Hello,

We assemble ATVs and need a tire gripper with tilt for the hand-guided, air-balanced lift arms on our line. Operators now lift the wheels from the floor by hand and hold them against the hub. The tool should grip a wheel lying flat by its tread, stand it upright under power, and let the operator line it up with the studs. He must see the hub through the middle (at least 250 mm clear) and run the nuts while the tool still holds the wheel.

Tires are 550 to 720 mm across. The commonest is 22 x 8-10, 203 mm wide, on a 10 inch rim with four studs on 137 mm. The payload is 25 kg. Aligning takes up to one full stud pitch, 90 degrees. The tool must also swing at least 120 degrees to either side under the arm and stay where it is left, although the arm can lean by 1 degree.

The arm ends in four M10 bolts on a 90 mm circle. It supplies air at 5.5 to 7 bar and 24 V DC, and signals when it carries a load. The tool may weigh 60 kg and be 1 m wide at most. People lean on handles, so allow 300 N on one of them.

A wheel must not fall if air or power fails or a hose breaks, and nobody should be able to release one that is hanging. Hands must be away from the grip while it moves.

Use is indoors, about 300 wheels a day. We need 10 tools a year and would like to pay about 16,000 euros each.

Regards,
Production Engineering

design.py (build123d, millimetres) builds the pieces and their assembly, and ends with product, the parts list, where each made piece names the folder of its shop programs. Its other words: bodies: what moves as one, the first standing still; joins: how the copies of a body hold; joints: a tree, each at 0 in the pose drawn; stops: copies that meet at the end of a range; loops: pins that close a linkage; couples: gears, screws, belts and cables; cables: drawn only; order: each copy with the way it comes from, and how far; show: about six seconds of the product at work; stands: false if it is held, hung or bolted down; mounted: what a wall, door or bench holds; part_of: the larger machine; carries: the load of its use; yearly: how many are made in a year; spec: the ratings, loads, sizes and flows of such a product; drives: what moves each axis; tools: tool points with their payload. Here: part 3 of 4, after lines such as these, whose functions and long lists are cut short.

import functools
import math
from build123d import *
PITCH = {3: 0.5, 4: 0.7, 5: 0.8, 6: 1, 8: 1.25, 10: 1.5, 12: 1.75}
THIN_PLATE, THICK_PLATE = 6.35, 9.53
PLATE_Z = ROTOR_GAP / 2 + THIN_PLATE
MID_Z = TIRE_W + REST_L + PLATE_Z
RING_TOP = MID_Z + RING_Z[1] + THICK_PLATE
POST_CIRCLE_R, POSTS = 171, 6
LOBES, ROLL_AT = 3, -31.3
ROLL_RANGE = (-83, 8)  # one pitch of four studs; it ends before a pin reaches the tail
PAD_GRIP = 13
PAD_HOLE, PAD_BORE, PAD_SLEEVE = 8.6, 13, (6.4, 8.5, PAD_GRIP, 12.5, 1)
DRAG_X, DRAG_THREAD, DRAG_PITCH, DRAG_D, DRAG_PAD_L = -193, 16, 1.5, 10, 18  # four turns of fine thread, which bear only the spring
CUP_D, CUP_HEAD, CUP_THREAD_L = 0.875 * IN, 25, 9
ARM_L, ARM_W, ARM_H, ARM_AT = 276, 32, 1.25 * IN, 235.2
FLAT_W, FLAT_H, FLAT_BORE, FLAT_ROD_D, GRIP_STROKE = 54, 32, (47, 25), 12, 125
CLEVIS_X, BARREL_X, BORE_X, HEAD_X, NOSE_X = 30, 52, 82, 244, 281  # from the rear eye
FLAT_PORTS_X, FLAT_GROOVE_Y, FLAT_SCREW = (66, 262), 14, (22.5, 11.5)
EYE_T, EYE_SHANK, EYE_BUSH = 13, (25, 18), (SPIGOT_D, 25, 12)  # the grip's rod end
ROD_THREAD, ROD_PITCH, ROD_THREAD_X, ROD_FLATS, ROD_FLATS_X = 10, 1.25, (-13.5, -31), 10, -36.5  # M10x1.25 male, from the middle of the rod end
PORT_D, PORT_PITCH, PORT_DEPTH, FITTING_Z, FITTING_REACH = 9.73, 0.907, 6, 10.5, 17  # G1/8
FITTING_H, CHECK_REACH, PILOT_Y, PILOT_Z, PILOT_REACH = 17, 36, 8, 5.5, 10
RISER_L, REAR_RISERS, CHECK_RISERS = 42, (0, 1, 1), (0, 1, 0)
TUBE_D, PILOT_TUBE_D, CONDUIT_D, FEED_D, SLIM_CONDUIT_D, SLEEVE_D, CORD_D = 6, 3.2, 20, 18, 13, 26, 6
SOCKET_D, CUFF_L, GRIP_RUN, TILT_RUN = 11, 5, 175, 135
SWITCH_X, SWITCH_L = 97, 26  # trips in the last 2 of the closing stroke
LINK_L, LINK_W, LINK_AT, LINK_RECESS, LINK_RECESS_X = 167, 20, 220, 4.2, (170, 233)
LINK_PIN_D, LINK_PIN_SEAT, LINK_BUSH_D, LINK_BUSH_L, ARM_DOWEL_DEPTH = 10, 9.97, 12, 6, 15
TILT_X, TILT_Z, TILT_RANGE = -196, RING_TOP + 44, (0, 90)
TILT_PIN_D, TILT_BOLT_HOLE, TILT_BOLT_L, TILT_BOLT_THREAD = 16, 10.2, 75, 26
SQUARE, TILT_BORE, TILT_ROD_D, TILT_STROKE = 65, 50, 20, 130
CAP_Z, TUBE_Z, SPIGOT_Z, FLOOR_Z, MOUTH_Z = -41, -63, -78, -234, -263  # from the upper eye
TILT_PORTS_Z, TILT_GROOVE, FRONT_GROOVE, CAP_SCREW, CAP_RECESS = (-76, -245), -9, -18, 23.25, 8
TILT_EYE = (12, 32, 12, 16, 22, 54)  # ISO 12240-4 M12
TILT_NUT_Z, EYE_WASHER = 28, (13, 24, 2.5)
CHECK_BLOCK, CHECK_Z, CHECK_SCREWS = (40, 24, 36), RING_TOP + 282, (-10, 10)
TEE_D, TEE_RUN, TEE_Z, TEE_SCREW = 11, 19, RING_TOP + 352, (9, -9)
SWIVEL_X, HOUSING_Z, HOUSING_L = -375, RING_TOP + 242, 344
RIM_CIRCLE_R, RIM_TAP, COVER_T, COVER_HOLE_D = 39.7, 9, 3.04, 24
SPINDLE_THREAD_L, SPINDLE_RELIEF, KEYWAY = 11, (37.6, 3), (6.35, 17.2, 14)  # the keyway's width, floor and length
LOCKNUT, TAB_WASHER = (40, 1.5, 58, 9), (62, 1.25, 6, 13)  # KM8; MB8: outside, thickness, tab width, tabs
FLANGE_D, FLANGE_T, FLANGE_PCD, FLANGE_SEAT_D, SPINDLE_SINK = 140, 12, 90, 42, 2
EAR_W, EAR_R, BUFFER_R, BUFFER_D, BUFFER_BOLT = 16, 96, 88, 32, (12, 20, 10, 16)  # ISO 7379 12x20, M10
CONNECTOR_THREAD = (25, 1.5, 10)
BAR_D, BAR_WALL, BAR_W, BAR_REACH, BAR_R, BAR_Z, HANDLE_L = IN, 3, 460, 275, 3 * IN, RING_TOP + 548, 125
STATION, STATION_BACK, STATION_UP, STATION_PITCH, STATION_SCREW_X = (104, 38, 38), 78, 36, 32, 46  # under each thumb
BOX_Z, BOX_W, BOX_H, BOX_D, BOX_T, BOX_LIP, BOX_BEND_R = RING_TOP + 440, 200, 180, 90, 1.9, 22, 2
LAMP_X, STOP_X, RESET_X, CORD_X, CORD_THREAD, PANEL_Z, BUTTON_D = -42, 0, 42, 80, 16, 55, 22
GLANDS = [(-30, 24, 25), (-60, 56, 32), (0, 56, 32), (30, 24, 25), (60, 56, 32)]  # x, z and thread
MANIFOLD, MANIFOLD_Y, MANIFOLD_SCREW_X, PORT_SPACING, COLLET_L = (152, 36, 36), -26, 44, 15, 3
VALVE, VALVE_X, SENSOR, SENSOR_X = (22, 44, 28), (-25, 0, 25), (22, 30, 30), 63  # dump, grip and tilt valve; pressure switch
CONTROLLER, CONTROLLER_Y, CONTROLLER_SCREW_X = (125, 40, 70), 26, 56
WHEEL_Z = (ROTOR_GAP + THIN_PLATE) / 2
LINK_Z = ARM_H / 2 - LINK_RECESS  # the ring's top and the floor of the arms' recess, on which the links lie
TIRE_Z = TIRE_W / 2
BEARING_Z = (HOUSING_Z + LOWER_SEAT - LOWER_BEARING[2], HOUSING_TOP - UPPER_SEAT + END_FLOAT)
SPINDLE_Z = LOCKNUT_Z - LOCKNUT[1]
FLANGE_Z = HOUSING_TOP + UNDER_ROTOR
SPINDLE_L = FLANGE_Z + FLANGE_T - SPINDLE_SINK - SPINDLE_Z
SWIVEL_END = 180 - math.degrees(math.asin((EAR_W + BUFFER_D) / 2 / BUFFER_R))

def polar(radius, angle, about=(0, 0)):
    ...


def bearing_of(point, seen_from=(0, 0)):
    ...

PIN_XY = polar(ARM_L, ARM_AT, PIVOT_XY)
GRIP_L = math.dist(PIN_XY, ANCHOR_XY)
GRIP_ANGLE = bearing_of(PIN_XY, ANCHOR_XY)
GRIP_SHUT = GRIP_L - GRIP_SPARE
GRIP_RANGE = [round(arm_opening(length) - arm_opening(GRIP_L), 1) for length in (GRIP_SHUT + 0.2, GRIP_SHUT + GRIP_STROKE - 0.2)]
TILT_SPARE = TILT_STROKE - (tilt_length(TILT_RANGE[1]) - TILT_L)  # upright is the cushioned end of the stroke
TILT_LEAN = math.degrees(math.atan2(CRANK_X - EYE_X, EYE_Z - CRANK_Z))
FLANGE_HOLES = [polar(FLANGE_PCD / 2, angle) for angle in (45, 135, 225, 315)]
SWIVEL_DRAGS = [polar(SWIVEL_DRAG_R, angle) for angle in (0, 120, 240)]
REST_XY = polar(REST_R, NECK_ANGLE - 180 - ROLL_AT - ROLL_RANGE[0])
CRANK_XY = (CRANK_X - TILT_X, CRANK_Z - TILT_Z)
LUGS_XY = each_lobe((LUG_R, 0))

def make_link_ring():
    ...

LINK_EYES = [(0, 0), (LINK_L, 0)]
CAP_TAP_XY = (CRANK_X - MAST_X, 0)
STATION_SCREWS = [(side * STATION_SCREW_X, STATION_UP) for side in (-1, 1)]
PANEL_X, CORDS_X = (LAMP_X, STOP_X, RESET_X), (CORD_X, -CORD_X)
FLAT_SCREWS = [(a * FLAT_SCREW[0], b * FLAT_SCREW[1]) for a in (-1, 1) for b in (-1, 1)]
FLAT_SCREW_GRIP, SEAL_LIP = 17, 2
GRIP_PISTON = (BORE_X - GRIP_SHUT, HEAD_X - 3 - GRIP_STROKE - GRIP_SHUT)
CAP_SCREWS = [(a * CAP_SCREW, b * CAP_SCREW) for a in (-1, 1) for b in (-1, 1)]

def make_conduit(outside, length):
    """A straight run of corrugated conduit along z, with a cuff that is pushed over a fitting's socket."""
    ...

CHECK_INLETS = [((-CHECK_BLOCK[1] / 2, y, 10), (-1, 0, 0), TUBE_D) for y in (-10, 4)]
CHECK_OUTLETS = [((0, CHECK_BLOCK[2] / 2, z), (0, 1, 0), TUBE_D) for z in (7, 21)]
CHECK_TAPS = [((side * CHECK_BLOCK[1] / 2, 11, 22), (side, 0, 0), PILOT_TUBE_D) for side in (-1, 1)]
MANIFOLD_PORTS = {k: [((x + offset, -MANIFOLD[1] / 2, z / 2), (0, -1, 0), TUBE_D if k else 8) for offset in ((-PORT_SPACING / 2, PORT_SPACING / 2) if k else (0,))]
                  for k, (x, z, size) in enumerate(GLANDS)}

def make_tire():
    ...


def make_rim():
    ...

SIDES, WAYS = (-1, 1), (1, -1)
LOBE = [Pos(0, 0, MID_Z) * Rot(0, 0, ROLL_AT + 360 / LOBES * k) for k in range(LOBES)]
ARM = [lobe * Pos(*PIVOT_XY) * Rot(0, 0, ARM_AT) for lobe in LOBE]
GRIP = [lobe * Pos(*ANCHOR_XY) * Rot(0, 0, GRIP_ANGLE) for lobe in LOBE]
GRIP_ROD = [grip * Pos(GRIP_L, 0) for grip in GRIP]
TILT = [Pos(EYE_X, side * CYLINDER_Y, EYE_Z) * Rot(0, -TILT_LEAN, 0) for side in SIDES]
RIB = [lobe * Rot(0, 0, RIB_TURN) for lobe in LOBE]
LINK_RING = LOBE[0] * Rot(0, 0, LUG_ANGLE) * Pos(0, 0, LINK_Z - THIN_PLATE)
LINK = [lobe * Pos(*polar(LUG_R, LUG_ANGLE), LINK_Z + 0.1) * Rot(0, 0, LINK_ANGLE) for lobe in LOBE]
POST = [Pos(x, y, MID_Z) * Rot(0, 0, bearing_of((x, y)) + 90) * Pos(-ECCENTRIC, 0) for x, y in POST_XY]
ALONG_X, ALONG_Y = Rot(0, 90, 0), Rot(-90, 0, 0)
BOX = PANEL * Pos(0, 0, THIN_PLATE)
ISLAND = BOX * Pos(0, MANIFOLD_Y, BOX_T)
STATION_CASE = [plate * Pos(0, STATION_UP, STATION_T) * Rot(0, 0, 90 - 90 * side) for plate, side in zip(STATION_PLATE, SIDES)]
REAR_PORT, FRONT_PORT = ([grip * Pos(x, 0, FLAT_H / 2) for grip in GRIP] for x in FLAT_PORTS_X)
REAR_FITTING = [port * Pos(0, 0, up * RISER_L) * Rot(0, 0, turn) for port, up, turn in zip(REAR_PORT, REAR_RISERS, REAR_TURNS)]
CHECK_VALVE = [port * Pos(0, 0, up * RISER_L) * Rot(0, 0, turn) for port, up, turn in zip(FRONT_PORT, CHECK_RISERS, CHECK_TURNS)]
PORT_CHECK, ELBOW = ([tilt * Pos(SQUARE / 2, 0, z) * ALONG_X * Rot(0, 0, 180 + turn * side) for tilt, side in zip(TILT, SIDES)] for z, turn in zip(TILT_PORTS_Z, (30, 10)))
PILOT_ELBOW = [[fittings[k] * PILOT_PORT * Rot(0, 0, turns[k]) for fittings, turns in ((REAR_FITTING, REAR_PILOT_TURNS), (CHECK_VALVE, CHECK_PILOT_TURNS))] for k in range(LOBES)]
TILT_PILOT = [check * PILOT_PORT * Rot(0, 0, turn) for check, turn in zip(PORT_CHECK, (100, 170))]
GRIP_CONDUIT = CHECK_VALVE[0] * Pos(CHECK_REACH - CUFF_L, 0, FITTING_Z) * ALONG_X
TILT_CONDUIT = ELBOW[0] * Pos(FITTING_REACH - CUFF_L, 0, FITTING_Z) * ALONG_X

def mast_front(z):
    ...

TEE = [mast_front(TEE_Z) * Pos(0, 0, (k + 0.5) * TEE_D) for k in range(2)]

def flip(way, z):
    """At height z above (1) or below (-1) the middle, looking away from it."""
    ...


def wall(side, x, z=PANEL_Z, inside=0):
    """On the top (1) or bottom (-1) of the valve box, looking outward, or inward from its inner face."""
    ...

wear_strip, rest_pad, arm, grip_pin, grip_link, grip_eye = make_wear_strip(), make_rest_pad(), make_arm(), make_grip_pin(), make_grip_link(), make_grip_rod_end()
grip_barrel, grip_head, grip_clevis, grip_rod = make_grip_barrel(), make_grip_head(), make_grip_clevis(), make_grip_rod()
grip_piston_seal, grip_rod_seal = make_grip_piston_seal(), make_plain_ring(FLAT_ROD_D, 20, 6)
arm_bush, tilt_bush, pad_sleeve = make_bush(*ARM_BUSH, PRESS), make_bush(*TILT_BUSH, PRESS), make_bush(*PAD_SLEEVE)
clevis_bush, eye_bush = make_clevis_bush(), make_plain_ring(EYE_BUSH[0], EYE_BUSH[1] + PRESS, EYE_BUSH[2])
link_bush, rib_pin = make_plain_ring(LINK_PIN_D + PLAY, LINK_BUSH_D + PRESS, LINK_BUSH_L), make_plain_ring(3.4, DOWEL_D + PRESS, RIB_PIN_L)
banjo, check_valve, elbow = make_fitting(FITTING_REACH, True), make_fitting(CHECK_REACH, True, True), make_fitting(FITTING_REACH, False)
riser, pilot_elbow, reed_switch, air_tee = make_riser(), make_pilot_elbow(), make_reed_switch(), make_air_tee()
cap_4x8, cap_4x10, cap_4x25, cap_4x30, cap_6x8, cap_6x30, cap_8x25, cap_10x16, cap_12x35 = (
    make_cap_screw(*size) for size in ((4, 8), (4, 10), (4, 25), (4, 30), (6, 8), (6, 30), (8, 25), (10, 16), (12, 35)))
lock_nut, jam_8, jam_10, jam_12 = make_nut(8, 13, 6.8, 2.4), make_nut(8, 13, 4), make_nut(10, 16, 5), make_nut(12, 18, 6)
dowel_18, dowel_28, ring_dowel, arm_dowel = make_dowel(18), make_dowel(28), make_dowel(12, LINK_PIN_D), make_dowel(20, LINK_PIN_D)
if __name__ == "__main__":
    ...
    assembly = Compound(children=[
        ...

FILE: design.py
        *[lobe * Pos(*REST_XY, -PLATE_Z) * rest_pad for lobe in LOBE],  # Rest pad
        *[lobe * Pos(*REST_XY) * flip(-1, PLATE_Z + PAD_GRIP) * pad_sleeve for lobe in LOBE],  # Pad sleeve
        *[lobe * Pos(*REST_XY) * flip(-1, PLATE_Z + PAD_GRIP + PAD_SLEEVE[4]) * cap_6x30 for lobe in LOBE],  # Pad screw

        LINK_RING * make_link_ring(),  # Link ring-1
        *[LINK_RING * Pos(x, y, 0.3) * ring_dowel for x, y in LUGS_XY],  # Ring dowel
        *[link * grip_link for link in LINK],  # Grip link
        *[link * Pos(x, y, (THIN_PLATE - LINK_BUSH_L) / 2) * link_bush for link in LINK for x, y in LINK_EYES],  # Link bush
        *[place * Pos(LINK_AT, 0, LINK_Z + 1 - ARM_DOWEL_DEPTH) * arm_dowel for place in ARM],  # Arm dowel
        *[place * arm for place in ARM],  # Arm
        *[place * flip(way, ARM_H / 2) * arm_bush for place in ARM for way in WAYS],  # Arm bush
        *[place * Pos(ARM_L, 0, -ARM_H / 2) * grip_pin for place in ARM],  # Grip pin
        *[place * Pos(ARM_L, 0, ARM_H / 2) * cap_10x16 for place in ARM],  # Pin screw
        *[grip * grip_barrel for grip in GRIP],  # Grip barrel
        *[grip * grip_head for grip in GRIP],  # Grip head
        *[grip * grip_clevis for grip in GRIP],  # Grip clevis
        *[grip * clevis_bush for grip in GRIP],  # Clevis bush
        *[grip * Pos(BARREL_X - FLAT_SCREW_GRIP, y, z) * Rot(0, -90, 0) * cap_4x25 for grip in GRIP for y, z in FLAT_SCREWS],  # Clevis screw
        *[grip * Pos(NOSE_X - SEAL_LIP - 6, 0) * ALONG_X * grip_rod_seal for grip in GRIP],  # Grip rod seal
        *[rod * grip_rod for rod in GRIP_ROD],  # Grip rod
        *[rod * Pos(sum(GRIP_PISTON) / 2, 0) * grip_piston_seal for rod in GRIP_ROD],  # Grip piston seal
        *[rod * grip_eye for rod in GRIP_ROD],  # Grip rod end
        *[rod * Pos(0, 0, -EYE_BUSH[2] / 2) * eye_bush for rod in GRIP_ROD],  # Rod end bush
        *[rod * Pos(-EYE_SHANK[0], 0) * Rot(0, -90, 0) * jam_10 for rod in GRIP_ROD],  # Grip jam nut
        *[port * riser for port in (REAR_PORT[1], FRONT_PORT[1], REAR_PORT[2])],  # Port riser
        *[place * banjo for place in REAR_FITTING],  # Throttle tee
        *[place * check_valve for place in CHECK_VALVE],  # Grip check valve
        *[place * pilot_elbow for pair in [*PILOT_ELBOW, TILT_PILOT] for place in pair],  # Pilot elbow
        *[grip * Pos(SWITCH_X, -FLAT_GROOVE_Y, FLAT_H / 2 - 3) * reed_switch for grip in GRIP],  # Reed switch
        GRIP_CONDUIT * make_conduit(CONDUIT_D, GRIP_RUN),  # Grip conduit-1
        TILT_CONDUIT * make_conduit(SLIM_CONDUIT_D, TILT_RUN),  # Tilt conduit-1

        LOBE[0] * Pos(0, 0, TIRE_Z - MID_Z) * make_tire(),  # Tire-1
        LOBE[0] * Pos(0, 0, TIRE_Z - MID_Z) * make_rim(),  # Rim-1
    ])


# ---------------------------------------------------------------- the product

def one(name, *numbers):
    return [f"{name}-{n}" for n in numbers]


def every(name, count, first=1):
    return one(name, *range(first, first + count))


def made(name, material, finish, **more):
    return {name: {"folder": name.lower().replace(" ", "_"), "material": material, "finish": finish, **more}}


def bought(name, what, finish=None, material=None, grams=None, **more):
    return {name: {"bought": what, **{key: value for key, value in (("finish", finish), ("material", material), ("grams", grams)) if value}, **more}}


def thread(male, size, start, end, pitch=None):
    return {"male": male, "d": size, "pitch": pitch or PITCH[size], "from": list(start), "to": list(end)}


def tapped(size, points, z0, z1):
    return [thread(False, size, (x, y, z0), (x, y, z1)) for x, y in points]


def spot(place, *point):
    return list((place * Pos(*point)).position) if point else list(place.position)


def way_of(place, *way):
    return list(((place * Pos(*way)).position - place.position).normalized())


def put(copies, way=None, travel=0):
    return {"put": copies, "from": list(way), "travel": travel} if way else {"put": copies}


def group(name, *steps):
    return {"group": name, "steps": list(steps)}


ALUMINIUM, STEEL, ALLOY, TURNING, ACETAL = "aluminium 6061-T6", "mild steel S235", "alloy steel 42CrMo4", "free-cutting steel 11SMnPb30", "acetal (POM)"
BLACK, ANODISED, YELLOW, OXIDE, BRIGHT = "#2b2c30 paint", "#2b2c30 anodised aluminium", "#f0c419 paint", "blackened steel", "zinc steel"
GRIP_UNIT = "flat air cylinder, oval piston 47 x 25, stroke 125, rod 12 with M10x1.25, spherical rear eye, 10 bar, with reed switch 24 V, normally closed"
TILT_UNIT = "air cylinder, bore 50, stroke 130, cushioned, 10 bar"
WHEEL_UNIT, LOWER_UNIT, UPPER_UNIT = "V guide wheel size 2, sealed double-row ball bearing", "ball bearing 6008-2RS C3", "ball bearing 6009-2RS C3"
VALVE_UNIT = "valve island 24 V 3 x 2 W: 3/2 dump valve, 5/3 closed-centre and 5/3 open-centre solenoid valves and a differential pressure switch, on a manifold with silencers, an exhaust throttle for the grip valve and three pairs of grip outlets"
STATION_UNIT = "prewired control station 24 V 2 A: two guarded push buttons and a selector that is sprung to centre"
TILT_END, STOP_UNIT = "rod end ISO 12240-4 M12 male", "stop screw M8x30 with urethane pad"
PORT = [thread(True, PORT_D, (0, 0, 0), (0, 0, -PORT_DEPTH), PORT_PITCH)]
PILOT_THREAD = [thread(False, 5, (0, -PILOT_Y, FITTING_Z), (0, 4.5 - PILOT_Y, FITTING_Z))]
NECK = [thread(True, BUTTON_D, (0, 0, 0), (0, 0, -14), 1)]
X, Y, Z = (1, 0, 0), (0, 1, 0), (0, 0, 1)
BACK, NEAR, BELOW = (-1, 0, 0), (0, -1, 0), (0, 0, -1)
RISERS = {1: [], 2: one("Port riser", 1, 2), 3: one("Port riser", 3)}
GRIPS, TILTS, ROLLERS = range(1, LOBES + 1), (1, 2), range(1, 2 * POSTS + 1)

pieces = {
    **made("Spindle", "structural steel S355", OXIDE, threads=[thread(True, LOCKNUT[0], (0, 0, 0), (0, 0, SPINDLE_THREAD_L), LOCKNUT[1]),
                                                               thread(False, CONNECTOR_THREAD[0], (0, 0, SPINDLE_L), (0, 0, SPINDLE_L - CONNECTOR_THREAD[2] - 3), CONNECTOR_THREAD[1])]),
    **made("Carrier flange", STEEL, OXIDE, threads=tapped(10, FLANGE_HOLES, 0, FLANGE_T)),
    **made("Swivel housing", STEEL, YELLOW), **made("Housing cover", STEEL, BLACK),
    **{key: value for name in ("Mast", "Diagonal", "Drop tube", "Cheek", "Cross sleeve", "Gusset", "Mount plate", "Handlebar", "Station plate")
       for key, value in made(name, STEEL, YELLOW).items()},
    **made("Mast cap", STEEL, YELLOW, threads=tapped(8, [CAP_TAP_XY], 0, THICK_PLATE)),

    **made("Drag plate", STEEL, YELLOW, threads=[*[thread(False, DRAG_THREAD, (x, y, 0), (x, y, THICK_PLATE), DRAG_PITCH) for x, y in SWIVEL_DRAGS], *tapped(BUFFER_BOLT[2], [(BUFFER_R, 0)], 0, THICK_PLATE)]),
    **made("Valve box", "steel DC01", BLACK), **made("Box cover", "steel DC01", BLACK),
    **made("Tilt pin", ALLOY, "steel"), **made("Crank shaft", ALLOY, OXIDE),
    **made("Bracket foot", STEEL, OXIDE), **made("Bracket web", "steel C45", OXIDE),
    **made("Upper ring", ALUMINIUM, ANODISED), **made("Tail block", ALUMINIUM, ANODISED),
    **made("Lower ring", ALUMINIUM, ANODISED, threads=[thread(False, DRAG_THREAD, (DRAG_X, 0, 0), (DRAG_X, 0, THICK_PLATE), DRAG_PITCH)]),
    **made("Roller post", TURNING, OXIDE), **made("Wheel spacer", TURNING, OXIDE), **made("Long spacer", TURNING, OXIDE),
    **made("Drag cup", TURNING, OXIDE, threads=[thread(True, DRAG_THREAD, (0, 0, 3), (0, 0, CUP_THREAD_L), DRAG_PITCH)]),
    **made("Drag pad", ACETAL, "black plastic"), **made("Drag spring", "spring steel", "steel"),
    **made("Upper rotor plate", ALUMINIUM, ANODISED), **made("Lower rotor plate", ALUMINIUM, ANODISED),
    **made("Rotor rib", ALUMINIUM, ANODISED), **made("Tip post", ALUMINIUM, "aluminium"),
    **made("Spacer pin", TURNING, BRIGHT), **made("Pivot pin", ALLOY, "steel"),
    **made("Wear strip", ACETAL, "#8f8b84 plastic"), **made("Rest pad", ACETAL, "black plastic"),
    **made("Arm", "aluminium 7075-T6", "#4a4947 anodised aluminium"), **made("Grip pin", "steel C45", "#484643 phosphated steel"),
    **made("Link ring", STEEL, OXIDE), **made("Grip link", STEEL, OXIDE),
    **made("Grip rod end", "steel C45", BRIGHT, threads=[thread(False, ROD_THREAD, (-EYE_SHANK[0], 0, 0), (-EYE_BUSH[1] / 2, 0, 0), ROD_PITCH)]),

    **bought("Swivel bearing inner ring", LOWER_UNIT, "steel", "bearing steel 100Cr6", 70), **bought("Swivel bearing outer ring", LOWER_UNIT, "steel", "bearing steel 100Cr6", 120),
    **bought("Upper bearing inner ring", UPPER_UNIT, "steel", "bearing steel 100Cr6", 90), **bought("Upper bearing outer ring", UPPER_UNIT, "steel", "bearing steel 100Cr6", 155),
    **bought("Locknut", "bearing locknut KM8 M40x1.5", "steel", "steel C45", 85, threads=[thread(False, LOCKNUT[0], (0, 0, 0), (0, 0, LOCKNUT[3]), LOCKNUT[1])]),
    **bought("Tab washer", "tab washer MB8", "steel", "steel DC01", 12),
    **bought("Swivel buffer", "urethane spring 32x12x20", "black rubber", "TPU", 17),
    **bought("Buffer screw", "shoulder screw ISO 7379 12x20, M10", OXIDE, ALLOY, 42, threads=[thread(True, BUFFER_BOLT[2], (0, 0, 0), (0, 0, -BUFFER_BOLT[3]))]),
    **bought("Supply connector", "hybrid connector M25x1.5 for air 8 mm and eight poles 24 V 2 A", "nickel", "brass C360", 70, threads=[thread(True, 25, (0, 0, 0), (0, 0, -10), 1.5)]),
    **bought("Guide wheel", WHEEL_UNIT, OXIDE, "bearing steel 100Cr6", 30), **bought("Guide wheel race", WHEEL_UNIT, "steel", "bearing steel 100Cr6", 10),
    **bought("Arm bush", "flanged bronze bush ISO 4379 F 16x22x12, greased", "bronze", "phosphor bronze", 25),
    **bought("Rod end bush", "wrapped bronze bush ISO 3547 22x25x12", "bronze", "phosphor bronze", 11), **bought("Link bush", "wrapped bronze bush ISO 3547 10x12x6", "bronze", "phosphor bronze", 2),
    **bought("Rib pin", "coiled spring pin ISO 8750 6x50", "steel", "spring steel", 7),
    **bought("Tilt bush", "flanged bronze bush ISO 4379 F 16x22x15, greased", "bronze", "phosphor bronze", 30),
    **bought("Tilt barrel", TILT_UNIT, "#86807a paint", "aluminium 6063-T6", 1150, threads=tapped(8, CAP_SCREWS, TUBE_Z, TUBE_Z - 15) + [
        thread(False, PORT_D, (SQUARE / 2, 0, z), (SQUARE / 2 - PORT_DEPTH - 0.5, 0, z), PORT_PITCH) for z in TILT_PORTS_Z]),
    **bought("Tilt cap", TILT_UNIT, "black paint", ALUMINIUM, 240, threads=tapped(12, [(0, 0)], CAP_Z, -TILT_EYE[5] - 4)),
    **bought("Tilt rod", TILT_UNIT, "chrome", "steel C45", 560, threads=tapped(12, [(0, 0)], TILT_NUT_Z, TILT_EYE[5] + 4)),
    **bought("Tilt piston seal", TILT_UNIT, "black rubber", "rubber NBR", 6), **bought("Tilt rod seal", TILT_UNIT, "black rubber", "rubber NBR", 3),
    **bought("Tilt rod end", TILT_END, BRIGHT, "steel C45", 65, threads=[thread(True, 12, (-21, 0, 0), (-TILT_EYE[5], 0, 0))]), **bought("Tilt ball", TILT_END, "chrome", "bearing steel 100Cr6", 25),
    **bought("Grip barrel", GRIP_UNIT, "#d4d1c9 paint", "aluminium 6063-T6", 430, threads=[thread(False, PORT_D, (FLAT_PORTS_X[0], 0, FLAT_H / 2), (FLAT_PORTS_X[0], 0, FLAT_H / 2 - PORT_DEPTH - 1), PORT_PITCH)] + [
        thread(False, 4, (BARREL_X, y, z), (BARREL_X + 11, y, z)) for y, z in FLAT_SCREWS]),
    **bought("Grip head", GRIP_UNIT, "#d4d1c9 paint", ALUMINIUM, 155, threads=[thread(False, PORT_D, (FLAT_PORTS_X[1], 0, FLAT_H / 2), (FLAT_PORTS_X[1], 0, FLAT_H / 2 - PORT_DEPTH - 1), PORT_PITCH)]),
    **bought("Grip clevis", GRIP_UNIT, "black paint", ALUMINIUM, 120), **bought("Clevis bush", GRIP_UNIT, "bronze", "phosphor bronze", 20),
    **bought("Grip rod", GRIP_UNIT, "chrome", "steel C45", 255, threads=[thread(True, ROD_THREAD, (ROD_THREAD_X[0], 0, 0), (ROD_THREAD_X[1], 0, 0), ROD_PITCH)]),
    **bought("Grip piston seal", GRIP_UNIT, "black rubber", "rubber NBR", 3), **bought("Grip rod seal", GRIP_UNIT, "black rubber", "rubber NBR", 2),
    **bought("Throttle elbow", "one-way throttle elbow G1/8, push-in 6", "nickel", "brass C360", 25, threads=PORT),
    **bought("Throttle tee", "one-way throttle elbow G1/8, meter-in with free exhaust, push-in 6, with pilot tap", "brass", "brass C360", 28, threads=PORT + PILOT_THREAD),
    **bought("Grip check valve", "pilot-operated check valve with throttle and manual vent G1/8, push-in 6", "brass", "brass C360", 48, threads=PORT + PILOT_THREAD),
    **bought("Tilt port check", "pilot-operated check valve with throttle G1/8, push-in 6", "nickel", "brass C360", 28, threads=PORT + PILOT_THREAD),
    **bought("Port riser", "extension G1/8 male-female x 42", "brass", "brass C360", 48, threads=PORT + [thread(False, PORT_D, (0, 0, RISER_L), (0, 0, RISER_L - PORT_DEPTH - 1), PORT_PITCH)]),
    **bought("Pilot elbow", "push-in elbow M5 for 3.2 tube", "brass", "brass C360", 4, threads=[thread(True, 5, (0, 0, 0), (0, 0, -3.5))]),
    **bought("Grip conduit", "corrugated conduit, 20 outside, with end cuff", "black plastic", "PA6", 15), **bought("Tilt conduit", "corrugated conduit, 13 outside, with end cuff", "black plastic", "PA6", 5),
    **bought("Tilt check valve", "dual pilot-operated check valve with pilot taps, push-in 6", "#2e2f33 paint", ALUMINIUM, 90),
    **bought("Air tee", "push-in union tee 6", "white plastic", ACETAL, 5),
    **bought("Reed switch", GRIP_UNIT, "black plastic", "PA6", 3),
    **bought("Manifold", VALVE_UNIT, "aluminium", ALUMINIUM, 420), **bought("Pressure switch", VALVE_UNIT, "black plastic", "PA6-GF30", 45),
    **bought("Exhaust throttle", VALVE_UNIT, "brass", "brass C360", 12),
    **bought("Dump valve", VALVE_UNIT, "blue plastic", "PA6-GF30", 80), **bought("Grip valve", VALVE_UNIT, "blue plastic", "PA6-GF30", 100), **bought("Tilt valve", VALVE_UNIT, "blue plastic", "PA6-GF30", 100),
    **bought("Safety controller", "programmable safety controller 24 V 2 A, fused, 20 inputs and 12 outputs on plug terminals", "grey plastic", "PA6", 300),
    **bought("Handle station", STATION_UNIT, "dark grey plastic", "PA6", 55, threads=tapped(4, [(x, 0) for x, y in STATION_SCREWS], 0, 9)),
    **bought("Grip button", STATION_UNIT, "green plastic", "PA6", 25), **bought("Release button", STATION_UNIT, "yellow plastic", "PA6", 25),
    **bought("Tilt selector", STATION_UNIT, "black plastic", "PA6", 30), **bought("Lift selector", STATION_UNIT, "black plastic", "PA6", 30),
    **bought("Stop button", "emergency stop button 22 mm 24 V 2 A, latching, two contacts", "red plastic", "PA6", 40, threads=NECK),
    **bought("Reset button", "push button 22 mm 24 V 2 A", "blue plastic", "PA6", 25, threads=NECK),
    **bought("Grip lamp", "LED indicator 22 mm 24 V 0.5 W", "green plastic", "PA6", 20, threads=NECK),
    **bought("Panel nut", "panel nut M22x1", "black plastic", "PA6", 2, threads=[thread(False, BUTTON_D, (0, 0, 0), (0, 0, 4), 1)]),
    **{key: value for name, size in (("Large", 32), ("Small", 25), ("Cord", CORD_THREAD)) for key, value in {
        **bought(f"{name} gland", f"cable gland M{size}x1.5", "black plastic", "PA6", 12, threads=[thread(True, size, (0, 0, 0), (0, 0, -10), 1.5)]),
        **bought(f"{name} gland nut", f"gland nut M{size}x1.5", "black plastic", "PA6", 2, threads=[thread(False, size, (0, 0, 0), (0, 0, 5), 1.5)])}.items()},
    **bought("Grommet", "cable grommet 19 in 24, for 3 mm sheet", "black rubber", "rubber EPDM", 3),
    **bought("Handle grip", "rubber hand grip 1 inch x 125", "black rubber", "rubber", 50),
    **bought("Stop screw", STOP_UNIT, BRIGHT, "bolt steel 23MnB4", 17, threads=[thread(True, 8, (0, 0, 0), (0, 0, -30))]), **bought("Stop pad", STOP_UNIT, "black rubber", "TPU", 1),
    **bought("Pad sleeve", "flanged compression limiter 6.4x8.5x14", BRIGHT, STEEL, 3),
    **bought("Tilt bolt", "hexagon bolt DIN 931 M10x75, 8.8", BRIGHT, "bolt steel 23MnB4", 57, threads=[thread(True, 10, (0, 0, TILT_BOLT_THREAD - TILT_BOLT_L), (0, 0, -TILT_BOLT_L))]),
    **{name: {"bought": what, "finish": finish} for name, what, finish in (
        ("Tail dowel", "ISO2338 6x18", "steel"), ("Web dowel", "ISO2338 6x28", "steel"), ("Ring dowel", "ISO2338 10x12", "steel"), ("Arm dowel", "ISO2338 10x20", "steel"),
        ("Cover screw", "ISO4762 M4x10", OXIDE), ("Check valve screw", "ISO4762 M4x30", OXIDE), ("Tee screw", "ISO4762 M4x30", BRIGHT), ("Box screw", "ISO4762 M6x8", BRIGHT),
        ("Lid screw", "ISO4762 M4x8", BRIGHT), ("Unit screw", "ISO4762 M4x30", BRIGHT), ("Clinch nut", "CLINCH M4", BRIGHT), ("Stop nut", "ISO4035 M8", BRIGHT),
        ("Tilt pin washer", "ISO7089 M10", BRIGHT), ("Tilt nut", "ISO7040 M10", BRIGHT), ("Station screw", "ISO4762 M4x10", BRIGHT), ("Eye washer", "ISO7089 M12", BRIGHT),
        ("Tilt cap screw", "ISO4762 M8x25", OXIDE), ("Tilt jam nut", "ISO4035 M12", BRIGHT), ("Eye screw", "ISO4762 M12x35", OXIDE),
        ("Ring screw", "ISO10642 M5x16", OXIDE), ("Web screw", "ISO10642 M8x20", OXIDE), ("Foot screw", "ISO10642 M8x30", BRIGHT), ("Foot nut", "ISO7040 M8", BRIGHT),
        ("Rotor screw", "ISO10642 M5x16", OXIDE), ("Pivot screw", "ISO10642 M6x16", OXIDE), ("Strip screw", "ISO10642 M3x8", BRIGHT), ("Pad screw", "ISO4762 M6x30", OXIDE),
        ("Pin screw", "ISO4762 M10x16", BRIGHT), ("Clevis screw", "ISO4762 M4x25", OXIDE), ("Grip jam nut", "ISO4035 M10x1.25", BRIGHT))},
    **bought("Tire", "ATV tire 22x8-10", "#26272a rubber", "rubber NR", 5800, prop=True), **bought("Rim", "steel rim 10x6.5, 4 on 137", "#0e0e10 paint", STEEL, 3300, prop=True),
}

DRAG_PARTS = ("Drag cup", "Drag pad", "Drag spring")
bodies = {
    "spindle": [f"{name}-1" for name in ("Spindle", "Carrier flange", "Supply connector", "Locknut", "Tab washer", "Swivel bearing inner ring", "Upper bearing inner ring")],
    "yoke": [*[f"{name}-1" for name in ("Swivel housing", "Swivel bearing outer ring", "Upper bearing outer ring", "Drag plate", "Swivel buffer", "Buffer screw", "Housing cover", "Grommet",
                                        "Mast", "Diagonal", "Drop tube", "Cross sleeve", "Mount plate", "Handlebar", "Stop screw", "Stop pad", "Stop nut", "Tilt check valve", "Tee screw",
                                        "Valve box", "Box cover", "Manifold", "Dump valve", "Grip valve", "Tilt valve", "Pressure switch", "Exhaust throttle", "Safety controller",
                                        "Stop button", "Reset button", "Grip lamp", "Tilt selector", "Lift selector", "Tilt pin", "Tilt bolt", "Tilt nut")],
             *[copy for name, count in (("Cover screw", 3), ("Mast cap", 2), ("Cheek", 2), ("Gusset", 4), ("Handle grip", 2), ("Station plate", 2), ("Handle station", 2), ("Grip button", 2),
                                        ("Release button", 2), ("Station screw", 4), ("Air tee", 2), ("Check valve screw", 2), ("Box screw", 4), ("Clinch nut", 4), ("Lid screw", 4),
                                        ("Unit screw", 4), ("Panel nut", 3), ("Large gland", 3), ("Large gland nut", 3), ("Small gland", 2), ("Small gland nut", 2), ("Cord gland", 2),
                                        ("Cord gland nut", 2), ("Tilt pin washer", 2), ("Tilt ball", 2), ("Eye washer", 2), ("Eye screw", 2)) for copy in every(name, count)],
             *[copy for name in DRAG_PARTS for copy in every(name, 3, 2)]],
    "frame": [*[f"{name}-1" for name in ("Upper ring", "Lower ring", "Tail block", *DRAG_PARTS, "Bracket foot", "Bracket web", "Crank shaft")],
              *[copy for name, count in (("Tail dowel", 2), ("Ring screw", 20), ("Roller post", 6), ("Guide wheel race", 12), ("Wheel spacer", 6), ("Long spacer", 6), ("Web screw", 2),
                                         ("Web dowel", 2), ("Foot screw", 4), ("Foot nut", 4), ("Tilt bush", 2)) for copy in every(name, count)],
              *one("Tilt ball", 3, 4), *one("Eye washer", 3, 4), *one("Eye screw", 3, 4)],
    "rotor": ["Upper rotor plate-1", "Lower rotor plate-1", "Tire-1", "Rim-1",
              *[copy for name, count in (("Rotor rib", 3), ("Rib pin", 6), ("Tip post", 3), ("Spacer pin", 3), ("Pivot pin", 3), ("Clevis bush", 3), ("Rotor screw", 12), ("Pivot screw", 3), ("Wear strip", 3),
                                         ("Strip screw", 9), ("Rest pad", 3), ("Pad sleeve", 3), ("Pad screw", 3)) for copy in every(name, count)]],
    **{f"roller {n}": one("Guide wheel", n) for n in ROLLERS},
    **{f"tilt cylinder {n}": [f"{name}-{n}" for name in ("Tilt barrel", "Tilt cap", "Tilt rod seal", "Tilt rod end", "Tilt jam nut", "Tilt port check", "Throttle elbow")]
       + every("Tilt cap screw", 4, 4 * n - 3) + one("Pilot elbow", 2 * LOBES + n) + ["Tilt conduit-1"] * (n == 1) for n in TILTS},
    **{f"tilt rod {n}": [f"Tilt rod-{n}", f"Tilt piston seal-{n}", f"Tilt rod end-{n + 2}", f"Tilt jam nut-{n + 2}"] for n in TILTS},
    **{f"arm {n}": [f"{name}-{n}" for name in ("Arm", "Grip pin", "Pin screw", "Arm dowel")] + every("Arm bush", 2, 2 * n - 1) for n in GRIPS},
    **{f"grip cylinder {n}": [f"{name}-{n}" for name in ("Grip barrel", "Grip head", "Grip clevis", "Grip rod seal", "Throttle tee", "Grip check valve", "Reed switch")]
       + every("Clevis screw", 4, 4 * n - 3) + every("Pilot elbow", 2, 2 * n - 1) + RISERS[n] + ["Grip conduit-1"] * (n == 1) for n in GRIPS},
    **{f"grip rod {n}": [f"{name}-{n}" for name in ("Grip rod", "Grip piston seal", "Grip rod end", "Rod end bush", "Grip jam nut")] for n in GRIPS},
    "link ring": ["Link ring-1", *every("Ring dowel", LOBES)],
    **{f"link {n}": [f"Grip link-{n}", *every("Link bush", 2, 2 * n - 1)] for n in GRIPS},
}

# Every screw that has no locking nut goes in with medium thread locker; the pin screws take 30 N m, the tilt bolt 45, the locknut 60.
joins = [
    # MIG fillet welds; the cheeks are welded on a spacer as long as the tilt pin
    ["Carrier flange-1", "Spindle-1", "weld"], ["Diagonal-1", "Drop tube-1", "weld"], ["Handlebar-1", "Mount plate-1", "weld"],
    *[[copy, "Mast-1", "weld"] for copy in ("Diagonal-1", "Cross sleeve-1", *every("Mast cap", 2), *every("Gusset", 2))],
    *[[copy, "Drop tube-1", "weld"] for copy in every("Cheek", 2)],
    *[[copy, "Swivel housing-1", "weld"] for copy in ("Drag plate-1", *every("Gusset", 4))],
    *[[copy, "Handlebar-1", "weld"] for copy in every("Station plate", 2)],
    *[[copy, "Mount plate-1", "weld"] for copy in every("Gusset", 2, 3)],

    ["Swivel bearing inner ring-1", "Spindle-1", "press"], ["Upper bearing inner ring-1", "Spindle-1", "press"],
    *[[copy, "Valve box-1", "press"] for copy in every("Clinch nut", 4)],
    *[[copy, "Handlebar-1", "press"] for copy in every("Handle grip", 2)],
    *[[copy, "Tail block-1", "press"] for copy in every("Tail dowel", 2)],
    *[[copy, "Bracket web-1", "press"] for copy in ("Crank shaft-1", *every("Tilt bush", 2), *every("Web dowel", 2))],
    *[[copy, f"Arm-{n}", "press"] for n in GRIPS for copy in (f"Arm dowel-{n}", *every("Arm bush", 2, 2 * n - 1))],
    *[[copy, f"Grip link-{n}", "press"] for n in GRIPS for copy in every("Link bush", 2, 2 * n - 1)],  # their bores are sized last, with a mandrel, after pressing
    *[[f"Rod end bush-{n}", f"Grip rod end-{n}", "press"] for n in GRIPS], *[[copy, "Link ring-1", "press"] for copy in every("Ring dowel", LOBES)],
    *[[copy, seat, "press"] for n in GRIPS for copy in every("Rib pin", 2, 2 * n - 1) for seat in (f"Rotor rib-{n}", "Upper rotor plate-1", "Lower rotor plate-1")],
    ["Stop pad-1", "Stop screw-1", "glue"],  # the pad comes bonded to its screw
    ["Grip conduit-1", "Grip check valve-1", "press"], ["Tilt conduit-1", "Throttle elbow-1", "press"],  # each is a sheath that a cable tie holds on the fitting
    ["Tire-1", "Rim-1", "press"],  # air seats the beads on the rim
]

# Drag pads keep the swivel and the roll where the hands leave them. A grip's range is the stroke of its cylinder; a tire ends it sooner.
joints = [
    {"name": "swivel", "type": "hinge", "on": "spindle", "moves": "yoke", "at": [SWIVEL_X, 0, BEARING_Z[1]], "axis": Z, "range": [-SWIVEL_END, SWIVEL_END], "holds_by": ["Drag pad-2", "Carrier flange-1"]},
    {"name": "tilt", "type": "hinge", "on": "yoke", "moves": "frame", "at": [TILT_X, 0, TILT_Z], "axis": NEAR, "range": TILT_RANGE},
    {"name": "roll", "type": "hinge", "on": "frame", "moves": "rotor", "at": [0, 0, MID_Z], "axis": Z, "range": ROLL_RANGE, "holds_by": ["Drag pad-1", "Lower rotor plate-1"]},
    *[{"name": f"grip {n}", "type": "hinge", "on": "rotor", "moves": f"arm {n}", "at": spot(ARM[n - 1]), "axis": Z, "range": GRIP_RANGE} for n in GRIPS],
    *[{"name": f"grip swing {n}", "type": "hinge", "on": "rotor", "moves": f"grip cylinder {n}", "at": spot(GRIP[n - 1]), "axis": Z} for n in GRIPS],
    *[{"name": f"grip stroke {n}", "type": "slide", "on": f"grip cylinder {n}", "moves": f"grip rod {n}", "at": spot(GRIP[n - 1], NOSE_X, 0), "axis": way_of(GRIP[n - 1], *X),
       "range": [GRIP_SHUT - GRIP_L, GRIP_SHUT - GRIP_L + GRIP_STROKE]} for n in GRIPS],
    *[{"name": f"tilt swing {n}", "type": "hinge", "on": "yoke", "moves": f"tilt cylinder {n}", "at": spot(TILT[n - 1]), "axis": Y} for n in TILTS],
    *[{"name": f"tilt stroke {n}", "type": "slide", "on": f"tilt cylinder {n}", "moves": f"tilt rod {n}", "at": spot(TILT[n - 1], 0, 0, MOUTH_Z), "axis": way_of(TILT[n - 1], *BELOW),
       "range": [-TILT_SPARE, TILT_STROKE - TILT_SPARE]} for n in TILTS],
    {"name": "link ring", "type": "hinge", "on": "rotor", "moves": "link ring", "at": spot(LINK_RING), "axis": Z},
    *[{"name": f"link {n}", "type": "hinge", "on": "link ring", "moves": f"link {n}", "at": spot(LINK[n - 1]), "axis": Z} for n in GRIPS],
    *[{"name": f"roller {n}", "type": "hinge", "on": "frame", "moves": f"roller {n}", "at": spot(POST[(n - 1) // 2], 0, 0, WAYS[(n - 1) % 2] * WHEEL_Z), "axis": Z} for n in ROLLERS],
]


def outward(k):
    return [*polar(1, 360 / POSTS * k), 0]


def drag_group(n):
    return group(f"drag {n}", put([f"Drag cup-{n}"]), put([f"Drag spring-{n}"], Z, 40), put([f"Drag pad-{n}"], Z, 20)), put([f"@drag {n}"], BELOW, 25)


def pilot_step(n, fitting):
    return put([f"Pilot elbow-{n}"], way_of(fitting, *NEAR), 8)


order = [
    put(["Spindle-1"]), put(["Carrier flange-1"], Z, 20), put(["Supply connector-1"], Z, 15),
    put(["Upper bearing outer ring-1", "Upper bearing inner ring-1"], BELOW, SPINDLE_L),
    group("yoke",
          put(["Mast-1"]), put(["Cross sleeve-1"], Y, 110), put(["Mast cap-1"], BELOW, 10), put(["Mast cap-2"], Z, 10),
          group("knee", put(["Drop tube-1"]), put(["Diagonal-1"], Z, 30), put(["Cheek-1"], NEAR, 10), put(["Cheek-2"], Y, 10)), put(["@knee"], X, 20),
          put(every("Gusset", 2), BACK, 20), put(["Swivel housing-1"], BACK, 40), put(["Drag plate-1"], Z, 20),
          put(every("Gusset", 2, 3), BACK, 30), put(["Mount plate-1"], BACK, 20), put(["Handlebar-1"], BACK, 40),
          put(every("Station plate", 2), BACK, BAR_REACH), put(every("Handle grip", 2), BACK, HANDLE_L + 5),
          *[put([f"Handle station-{n}", f"Grip button-{n}", f"Release button-{n}", selector], Z, 50) for n, selector in ((1, "Tilt selector-1"), (2, "Lift selector-1"))],
          put(every("Station screw", 4), X, 15),
          put(["Swivel buffer-1"], Z, 10), put(["Buffer screw-1"], Z, 45),
          group("flat stop", put(["Stop screw-1", "Stop pad-1"]), put(["Stop nut-1"], Z, 25)), put(["@flat stop"], BELOW, 20),
          put(["Tilt check valve-1", "Air tee-1"], X, 20), put(["Air tee-2"], X, 20), put([*every("Check valve screw", 2), "Tee screw-1"], X, 50),
          group("box", put(["Valve box-1"]), put(every("Clinch nut", 4), X, 5),
                put([*every("Large gland", 3), *every("Small gland", 2)], BELOW, 15), put([*every("Large gland nut", 3), *every("Small gland nut", 2)], Z, 12),
                put(["Grip lamp-1", "Stop button-1", "Reset button-1", *every("Cord gland", 2)], Z, 35), put([*every("Panel nut", 3), *every("Cord gland nut", 2)], BELOW, 35)),
          put(["@box"], BACK, 100), put(every("Box screw", 4), BACK, 12),
          put(["Manifold-1", "Dump valve-1", "Grip valve-1", "Tilt valve-1", "Pressure switch-1", "Exhaust throttle-1"], BACK, 100), put(["Safety controller-1"], BACK, 100), put(every("Unit screw", 4), BACK, 80),
          put(["Box cover-1"], BACK, 100), put(every("Lid screw", 4), BACK, 12)),
    put(["@yoke"], BELOW, HOUSING_L + 20), put(["Swivel bearing outer ring-1", "Swivel bearing inner ring-1"], BELOW, 40), put(["Tab washer-1"], BELOW, 25), put(["Locknut-1"], BELOW, 25),
    *[step for n in (2, 3, 4) for step in drag_group(n)],
    group("cover", put(["Housing cover-1"]), put(["Grommet-1"], BELOW, 8)), put(["@cover"], BELOW, 10), put(every("Cover screw", 3), BELOW, 15),
    group("gripper",
          put(["Lower rotor plate-1"]), put(every("Wear strip", 3), Z, 10), put(every("Strip screw", 9), Z, 12),
          group("link ring", put(["Link ring-1"]), put(every("Ring dowel", 3), Z, 15)), put(["@link ring"], Z, 40),
          *[put([f"Rotor rib-{n}"], way_of(RIB[n - 1], *X), 15) for n in GRIPS],
          put([*every("Tip post", 3), *every("Spacer pin", 3)], Z, 15), put(every("Rotor screw", 6, 7), BELOW, 20),
          *[step for n in GRIPS for step in (
              group(f"arm {n}", put([f"Arm-{n}"]), put([f"Arm bush-{2 * n - 1}", f"Arm dowel-{n}"], Z, 20), put([f"Arm bush-{2 * n}"], BELOW, 15)), put([f"@arm {n}"], Z, 50),
              group(f"link {n}", put([f"Grip link-{n}"]), put(every("Link bush", 2, 2 * n - 1), Z, 10)), put([f"@link {n}"], Z, 15))],
          *[step for n in GRIPS for step in (
              group(f"grip cylinder {n}",
                    put([f"{name}-{n}" for name in ("Grip barrel", "Grip head", "Grip clevis", "Clevis bush", "Grip rod seal", "Grip rod", "Grip piston seal", "Reed switch")]),
                    put(every("Clevis screw", 4, 4 * n - 3), way_of(GRIP[n - 1], *BACK), 35), put([f"Grip jam nut-{n}"], way_of(GRIP[n - 1], *X), 25),
                    group(f"grip end {n}", put([f"Grip rod end-{n}"]), put([f"Rod end bush-{n}"], Z, 15)), put([f"@grip end {n}"], way_of(GRIP[n - 1], *X), 20),
                    *[put([copy], Z, 12) for copy in RISERS[n]], put([f"Throttle tee-{n}", f"Grip check valve-{n}"], Z, 12),
                    pilot_step(2 * n - 1, REAR_FITTING[n - 1]), pilot_step(2 * n, CHECK_VALVE[n - 1])),
              put([f"@grip cylinder {n}"], way_of(GRIP[n - 1], *NEAR), 90))],
          put(["Upper rotor plate-1"], Z, 90), put(every("Pivot pin", 3), BELOW, 55), put(every("Rib pin", 6), Z, 55), put([*every("Rotor screw", 6), *every("Pivot screw", 3)], Z, 20),
          *[step for k in range(POSTS) for step in (
              group(f"post {k + 1}", put([f"Roller post-{k + 1}"]),
                    *[step for n, way, spacer in ((2 * k + 1, Z, "Long spacer"), (2 * k + 2, BELOW, "Wheel spacer"))
                      for step in (put([f"Guide wheel-{n}", f"Guide wheel race-{n}"], way, 28), put([f"{spacer}-{k + 1}"], way, 16))]),
              put([f"@post {k + 1}"], [-v for v in outward(k)], 30))],
          group("lower ring", put(["Tail block-1"]), put(["Tail dowel-1"], Z, 15), put(["Tail dowel-2"], BELOW, 15), put(["Lower ring-1"], BELOW, 15), put(every("Ring screw", 4, 17), BELOW, 20)),
          put(["@lower ring"], BELOW, 90), put(every("Ring screw", 6, 11), BELOW, 20),
          group("upper ring",
                put(["Bracket web-1"]), put(["Tilt bush-1"], NEAR, 20), put(["Tilt bush-2"], Y, 20), put(["Crank shaft-1"], Y, 100), put(every("Web dowel", 2), BELOW, 15),
                put(["Bracket foot-1"], BELOW, 25), put(every("Web screw", 2), BELOW, 25), put(["Upper ring-1"], BELOW, 15), put(every("Foot screw", 4), BELOW, 35), put(every("Foot nut", 4), Z, 15)),
          put(["@upper ring"], Z, 40), put(every("Ring screw", 10), Z, 20),
          *drag_group(1), put(every("Rest pad", 3), BELOW, 10), put(every("Pad sleeve", 3), BELOW, 65), put(every("Pad screw", 3), BELOW, 75),
          put(every("Grip pin", 3), BELOW, 35), put(every("Pin screw", 3), Z, 20), put(["Tilt pin-1"], NEAR, 45)),
    put(["@gripper"], BELOW, 120),
    put(["Tilt pin washer-1"], NEAR, 10), put(["Tilt bolt-1"], NEAR, TILT_BOLT_L + 5), put(["Tilt pin washer-2"], Y, 20), put(["Tilt nut-1"], Y, 20),
    *[step for n, way in zip(TILTS, (NEAR, Y)) for step in (
        group(f"tilt cylinder {n}",
              put([f"{name}-{n}" for name in ("Tilt barrel", "Tilt cap", "Tilt rod seal", "Tilt rod", "Tilt piston seal")]),
              put(every("Tilt cap screw", 4, 4 * n - 3), way_of(TILT[0], *Z), 35),
              *[step for m, out in ((n, Z), (n + 2, BELOW)) for step in (
                  group(f"tilt end {m}", put([f"Tilt rod end-{m}", f"Tilt ball-{m}"]), put([f"Tilt jam nut-{m}"], [-v for v in way_of(TILT[0], *out)], 35)),
                  put([f"@tilt end {m}"], way_of(TILT[0], *out), 30))],
              put([f"Tilt port check-{n}", f"Throttle elbow-{n}"], way_of(TILT[0], *X), 12), pilot_step(2 * LOBES + n, PORT_CHECK[n - 1])),
        put([f"@tilt cylinder {n}"], way, 40), put(one("Eye washer", n, n + 2), way, 10), put(one("Eye screw", n, n + 2), way, 40))],
    put(["Grip conduit-1"], way_of(GRIP_CONDUIT, *Z), 10), put(["Tilt conduit-1"], way_of(TILT_CONDUIT, *Z), 10),
    # The wheel comes with its tire levered on, and the open gripper is lowered over it
    group("wheel", put(["Rim-1"]), {"put": ["Tire-1"], "in_place": "opened"}), put(["@wheel"], BELOW, 260),
]


def line(diameter, finish, *points):
    return {"d": diameter, "finish": finish, "through": [list(point) for point in points]}


def at(body, place, point, way):
    return body, spot(place, *point), way_of(place, *way)


def free(body, x, y, over, *way):
    """A point of a free run, by its height over the ring."""
    return at(body, Pos(0, 0, RING_TOP), (x, y, over), way)


def back(point):
    return point[0], point[1], [-v for v in point[2]]


def tie(point, diameter):
    """A cable tie round a conduit."""
    body, centre, way = point
    return line(2.5, CONDUIT, *[at(body, Plane(centre, z_dir=way).location * Rot(0, 0, angle), (diameter / 2 + 1, 0, 0), Y) for angle in (0, 90, 180, 270, 355)])


def socket(body, fitting, reach=FITTING_REACH, height=FITTING_Z):
    """Into the mouth of a fitting."""
    return at(body, fitting, (reach, 0, height), BACK)


def gland(k):
    """Out of the valve box through that gland."""
    return [at("yoke", wall(-1, *GLANDS[k][:2]), (0, 0, z), Z) for z in (-10, 22)]


def conduit_mouth(body, conduit, length):
    return at(body, conduit, (0, 0, length), BELOW)


def collet(place, port):
    """Into a push-in port of a block on the yoke."""
    point, way, tube = port
    return at("yoke", place, [p + COLLET_L * w for p, w in zip(point, way)], [-w for w in way])


def in_box(point, way):
    return at("yoke", BOX, point, way)


def gland_end(k, x=0, z=0):
    return in_box((GLANDS[k][0] + x, 10 - BOX_H / 2, GLANDS[k][1] + z), Y)


def terminal(x, side, z):
    """Into the top (1) or bottom (-1) of the controller."""
    return in_box((x, CONTROLLER_Y + side * CONTROLLER[1] / 2, z), (0, -side, 0))


CONDUIT, AIR, TILT_AIR, WIRE, CYLINDER = "black plastic", "blue plastic", "#1c1c1e plastic", "grey plastic", [f"grip cylinder {n}" for n in GRIPS]
TILT_CYLINDER, CHECK_PLACE, VALVE_Z = [f"tilt cylinder {n}" for n in TILTS], mast_front(CHECK_Z), BOX_T + MANIFOLD[2] + 18
PILOT_BOWS = [((180, 48, 34), X), ((205, 44, 52), (1, 0.3, 0)), ((200, -24, 80), (1, 0.3, 0))]
SLEEVE_START, FAR_TIE, NEAR_TIE = free("rotor", -345, 160, 18, 0.9, 0.5, 0), free("rotor", -10, 258, 4, 1, 0, -0.05), free("rotor", -300, -174, -41, 0.5, -0.8, 0.35)
TWO_POLES, THREE_POLES, FOUR_POLES = (-3, 3), (-4, 0, 4), (-6, -2, 2, 6)

# Air: 5.5 to 7 bar from the carrier's filter-regulator, down the spindle to the dump valve, which shuts and vents the island when it has no current.
#   Grip valve, 5/3, closed in the centre so that the pins halt when both solenoids are off: a pair of 6 mm tubes in a conduit to each cylinder.
#   "Close" enters each rod side through its check valve, "open" the rear port, from which a pilot tube lifts that check; a button on each check vents it by hand.
#   Closing is metered only at the grip valve's exhaust, past the pressure switch, which so reads the pressure across the pistons. The throttles at the ports meter only the opening.
#   Tilt valve, 5/3, open in the centre so that the checks shut: two 6 mm tubes to the dual check valve, then by two tees to both cylinders.
#   The load stands on a further check in each cylinder's upper port, piloted from the lowering line ahead of the dual check: a broken tube drops nothing.
# 24 V DC, 2 A from the carrier to the safety controller, by eight cores down the spindle: supply (2), load signal in, lift up, down and loaded balance out, stop out (2).
#   Inputs: stop (two channels) and reset on the box; grip and release at each handle, tilt at the right and lift at the left one, by one cord each; pressure switch; three reed switches; load signal.
#   Outputs: dump valve, close, open, tilt up and down (2 W each), the lamp, and those to the carrier.
#   Closing and opening run only while both hands hold their buttons, which are 396 or more apart; opening also waits until the carrier reports no load.
#   "Gripped" is 4.9 bar or more across the grip pistons for 0.3 s while no reed switch reports a shut, empty gripper: it keeps "close" on, lights the lamp and frees loaded balance.
#   Without it, the carrier lifts only with the empty tool's force. The stop cuts all five solenoids and halts the carrier's lift until the reset; the checks go on holding the wheel.
cables = [
    line(FEED_D, CONDUIT, ("spindle", [SWIVEL_X, 0, SPINDLE_Z + SPINDLE_L + 22], BELOW), ("spindle", [SWIVEL_X, 0, FLANGE_Z], BELOW), ("yoke", [SWIVEL_X, 0, HOUSING_Z - COVER_T], BELOW),
         free("yoke", -410, 36, 182, -0.75, 0.65, 0), free("yoke", -462, 44, 240, -0.15, -0.2, 1), *map(back, gland(0)[::-1])),
    # The three grip conduits hang in loops that are long enough for tilt and roll together; the near one follows its cylinder through the tail.
    line(CONDUIT_D, CONDUIT, *gland(4), free("yoke", -562, -117, 132, -0.5, -0.45, -0.75), free("yoke", -688, -235, -50, -0.05, -0.3, -0.95), free("yoke", -615, -243, -126, 0.95, 0.2, 0),
         free("frame", -449, -114, -12, 0.72, 0.6, -0.35), free("rotor", -383, -73, -34, 0.9, 0.15, -0.4), free("rotor", -326, -113, -54, 0.3, -0.95, -0.1), NEAR_TIE,
         conduit_mouth(CYLINDER[0], GRIP_CONDUIT, GRIP_RUN)),
    line(CONDUIT_D, CONDUIT, *gland(2), free("yoke", -444, 4, 187, 0.05, -0.05, -1), free("yoke", -483, -22, 60, -0.45, -0.15, -0.9), free("yoke", -596, -52, -27, -0.85, 0.15, -0.45),
         free("yoke", -655, 28, -55, *Y), free("yoke", -593, 100, -40, 0.95, 0.2, 0.2), free("frame", -443, 90, 0, 1, 0.15, 0), free("rotor", -340, 136, -2, 0.95, 0.35, -0.1),
         socket(CYLINDER[2], CHECK_VALVE[2], CHECK_REACH)),
    line(CONDUIT_D, CONDUIT, *gland(1), free("yoke", -587, 86, 162, -0.65, 0.2, -0.75), free("yoke", -754, 142, -8, 0, 0.2, -1), free("yoke", -675, 162, -85, *X),
         free("yoke", -561, 136, -14, 0.85, -0.3, 0.4), free("frame", -432, 114, 24, 0.95, 0.25, 0), SLEEVE_START),
    line(SLEEVE_D, CONDUIT, SLEEVE_START, free("rotor", -262, 198, 16, 1, 0.15, -0.05), free("rotor", -195, 198, 10, 1, 0.1, -0.05), free("rotor", -112, 222, 7, 1, 0.42, 0),
         FAR_TIE, free("rotor", 88, 220, 4, 0.8, -0.65, 0.1), free("rotor", 138, 100, 19, 0.45, -0.9, 0.05), free("rotor", 215, 8, 24, 0.72, -0.7, 0),
         socket(CYLINDER[1], REAR_FITTING[1])),
    tie(NEAR_TIE, CONDUIT_D), tie(FAR_TIE, SLEEVE_D),
    line(TUBE_D, AIR, conduit_mouth(CYLINDER[0], GRIP_CONDUIT, GRIP_RUN), socket(CYLINDER[0], CHECK_VALVE[0], CHECK_REACH)),
    line(TUBE_D, AIR, free("rotor", -290, -186, -32, 0.8, 0.35, 0.45), socket(CYLINDER[0], REAR_FITTING[0])),
    line(TUBE_D, AIR, free("rotor", 178, 48, 22, 0.5, 0.85, 0.1), socket(CYLINDER[1], CHECK_VALVE[1], CHECK_REACH)),
    line(TUBE_D, AIR, free("rotor", 10, 256, 8, -0.9, 0.3, 0.3), socket(CYLINDER[2], REAR_FITTING[2])),
    *[line(PILOT_TUBE_D, finish, back(socket(body, rear, PILOT_REACH, PILOT_Z)), at(body, grip, *bow), socket(body, front, PILOT_REACH, PILOT_Z))
      for body, grip, (rear, front), bow, finish in zip(CYLINDER, GRIP, PILOT_ELBOW, PILOT_BOWS, ("#e8d63a plastic", TILT_AIR, "white plastic"))],

    line(FEED_D, CONDUIT, *gland(3), free("yoke", -428, -50, 285, 1, -0.25, 0), free("yoke", -378, -55, 286, 1, 0, -0.2), free("yoke", -320, -37, 272, 1, 0.1, -0.05), free("yoke", -280, -36, 276, *X)),
    *[line(TUBE_D, TILT_AIR, free("yoke", -280, -36, 276 + z, *X), collet(CHECK_PLACE, port)) for port, z in zip(CHECK_INLETS, (-3.1, 3.1))],
    *[line(TUBE_D, TILT_AIR, back(collet(CHECK_PLACE, port)), at("yoke", tee, (0, -TEE_RUN, 0), Y)) for port, tee in zip(CHECK_OUTLETS, TEE)],
    *[line(TUBE_D, TILT_AIR, at("yoke", TEE[0], (side * TEE_RUN, 0, 0), (side, 0, 0)), socket(body, check)) for body, check, side in zip(TILT_CYLINDER, PORT_CHECK, SIDES)],
    line(SLIM_CONDUIT_D, CONDUIT, at("yoke", TEE[1], (-TEE_RUN, 0, 0), BACK), conduit_mouth(TILT_CYLINDER[0], TILT_CONDUIT, TILT_RUN)),
    line(TUBE_D, TILT_AIR, conduit_mouth(TILT_CYLINDER[0], TILT_CONDUIT, TILT_RUN), socket(TILT_CYLINDER[0], ELBOW[0])),
    line(SLIM_CONDUIT_D, CONDUIT, at("yoke", TEE[1], (TEE_RUN, 0, 0), X), free(TILT_CYLINDER[1], -211, 62, 312, 0.1, 0.3, -1),
         free(TILT_CYLINDER[1], -218, 71, 225, -0.2, 0.1, -1), socket(TILT_CYLINDER[1], ELBOW[1])),

    *[line(PILOT_TUBE_D, TILT_AIR, back(collet(CHECK_PLACE, port)), socket(body, elbow, PILOT_REACH, PILOT_Z)) for port, body, elbow in zip(CHECK_TAPS, TILT_CYLINDER, TILT_PILOT)],

    *[line(port[2], AIR, gland_end(k, x), collet(ISLAND, port)) for k, ports in MANIFOLD_PORTS.items() for port, x in zip(ports, (-3.1, 3.1) if k else (3,))],
    line(CORD_D, WIRE, gland_end(0, -4.2), in_box((-62, -58, 13), (-1, 0.2, 0)), in_box((-88, -28, 13), Y), in_box((-86, 4, 14), (0.2, 1, 0)), in_box((-CONTROLLER[0] / 2, CONTROLLER_Y, 16), X)),
    *[line(2.5, WIRE, gland_end(k, 0, 6), in_box((x, -34, 76), Y), terminal(x, -1, 66)) for k, x in ((1, -56), (2, -12), (4, 46))],
    *[line(2, WIRE, at("yoke", wall(1, x), (pole, 0, -30), BELOW), terminal(x + pole, 1, PANEL_Z)) for x, poles in zip(PANEL_X, (TWO_POLES, FOUR_POLES, TWO_POLES)) for pole in poles],
    *[line(2, WIRE, in_box((x + pole, MANIFOLD_Y + VALVE[1] / 2, VALVE_Z), Y), terminal(x + pole, -1, VALVE_Z)) for x, poles in zip(VALVE_X, (TWO_POLES, THREE_POLES, THREE_POLES)) for pole in poles],
    *[line(2, WIRE, in_box((SENSOR_X - 7 + pole, MANIFOLD_Y + SENSOR[1] / 2, VALVE_Z), Y), terminal(SENSOR_X - 7 + pole, -1, VALVE_Z)) for pole in THREE_POLES],
    *[line(CORD_D, CONDUIT, at("yoke", case, (STATION[0] / 2, 0, STATION[2] / 2), X), at("yoke", case, (STATION[0] / 2 + 12, 0, STATION[2] / 2), X),
           at("yoke", wall(1, x), (0, 0, 22), BELOW), at("yoke", wall(1, x), (0, 0, -30), BELOW), in_box((math.copysign(CONTROLLER[0] / 2, x), CONTROLLER_Y + 6, PANEL_Z), (-x, 0, 0)))
      for case, x in zip(STATION_CASE, CORDS_X)],
    *[line(2.5, WIRE, at(body, grip, (SWITCH_X - SWITCH_L / 2, -FLAT_GROOVE_Y, FLAT_H / 2), (-1, 0, 0.2)), *[at(body, grip, *point) for point in lead]) for body, grip, lead in zip(CYLINDER, GRIP, (
        [((40, -45, 22), (-1, -0.7, 0))], [((72, -16, 34), Z), ((100, 2, 60), (1, 0.4, 0.6))], [((72, -16, 32), Z), ((104, 10, 46), (1, 0.7, 0.3))]))],
]

BAR_PRESSURE, EFFICIENCY, PEAK_PRESSURE = 0.55, 0.95, 0.7  # N/mm2
GRIP_AREA = (FLAT_BORE[0] - FLAT_BORE[1]) * FLAT_BORE[1] + math.pi / 4 * (FLAT_BORE[1] ** 2 - FLAT_ROD_D ** 2)
GRIP_LEVER = ARM_L * abs(math.sin(math.radians(ARM_AT - GRIP_ANGLE))) / 1000
TILT_AREA = 2 * math.pi / 4 * TILT_BORE ** 2
TILT_LEVER = abs(CRANK_XY[0] * math.cos(math.radians(TILT_LEAN)) + CRANK_XY[1] * math.sin(math.radians(TILT_LEAN))) / 1000
PAYLOAD, GRIP_FORCE, HAND_FORCE = 25, 715, 300  # kg; N on a pin at 7 bar on a tire of 720; N
PIN_ANGLE = ROLL_AT + bearing_of(PIN_XY)


def torques(area, lever):
    return {"rated": round(BAR_PRESSURE * EFFICIENCY * area * lever), "peak": round(PEAK_PRESSURE * EFFICIENCY * area * lever)}


def pose(seconds, swivel=0, tilt=0, roll=0, grip=0):
    return {"move": {"swivel": swivel, "tilt": tilt, "roll": roll, "grip 1": grip}, "seconds": seconds}
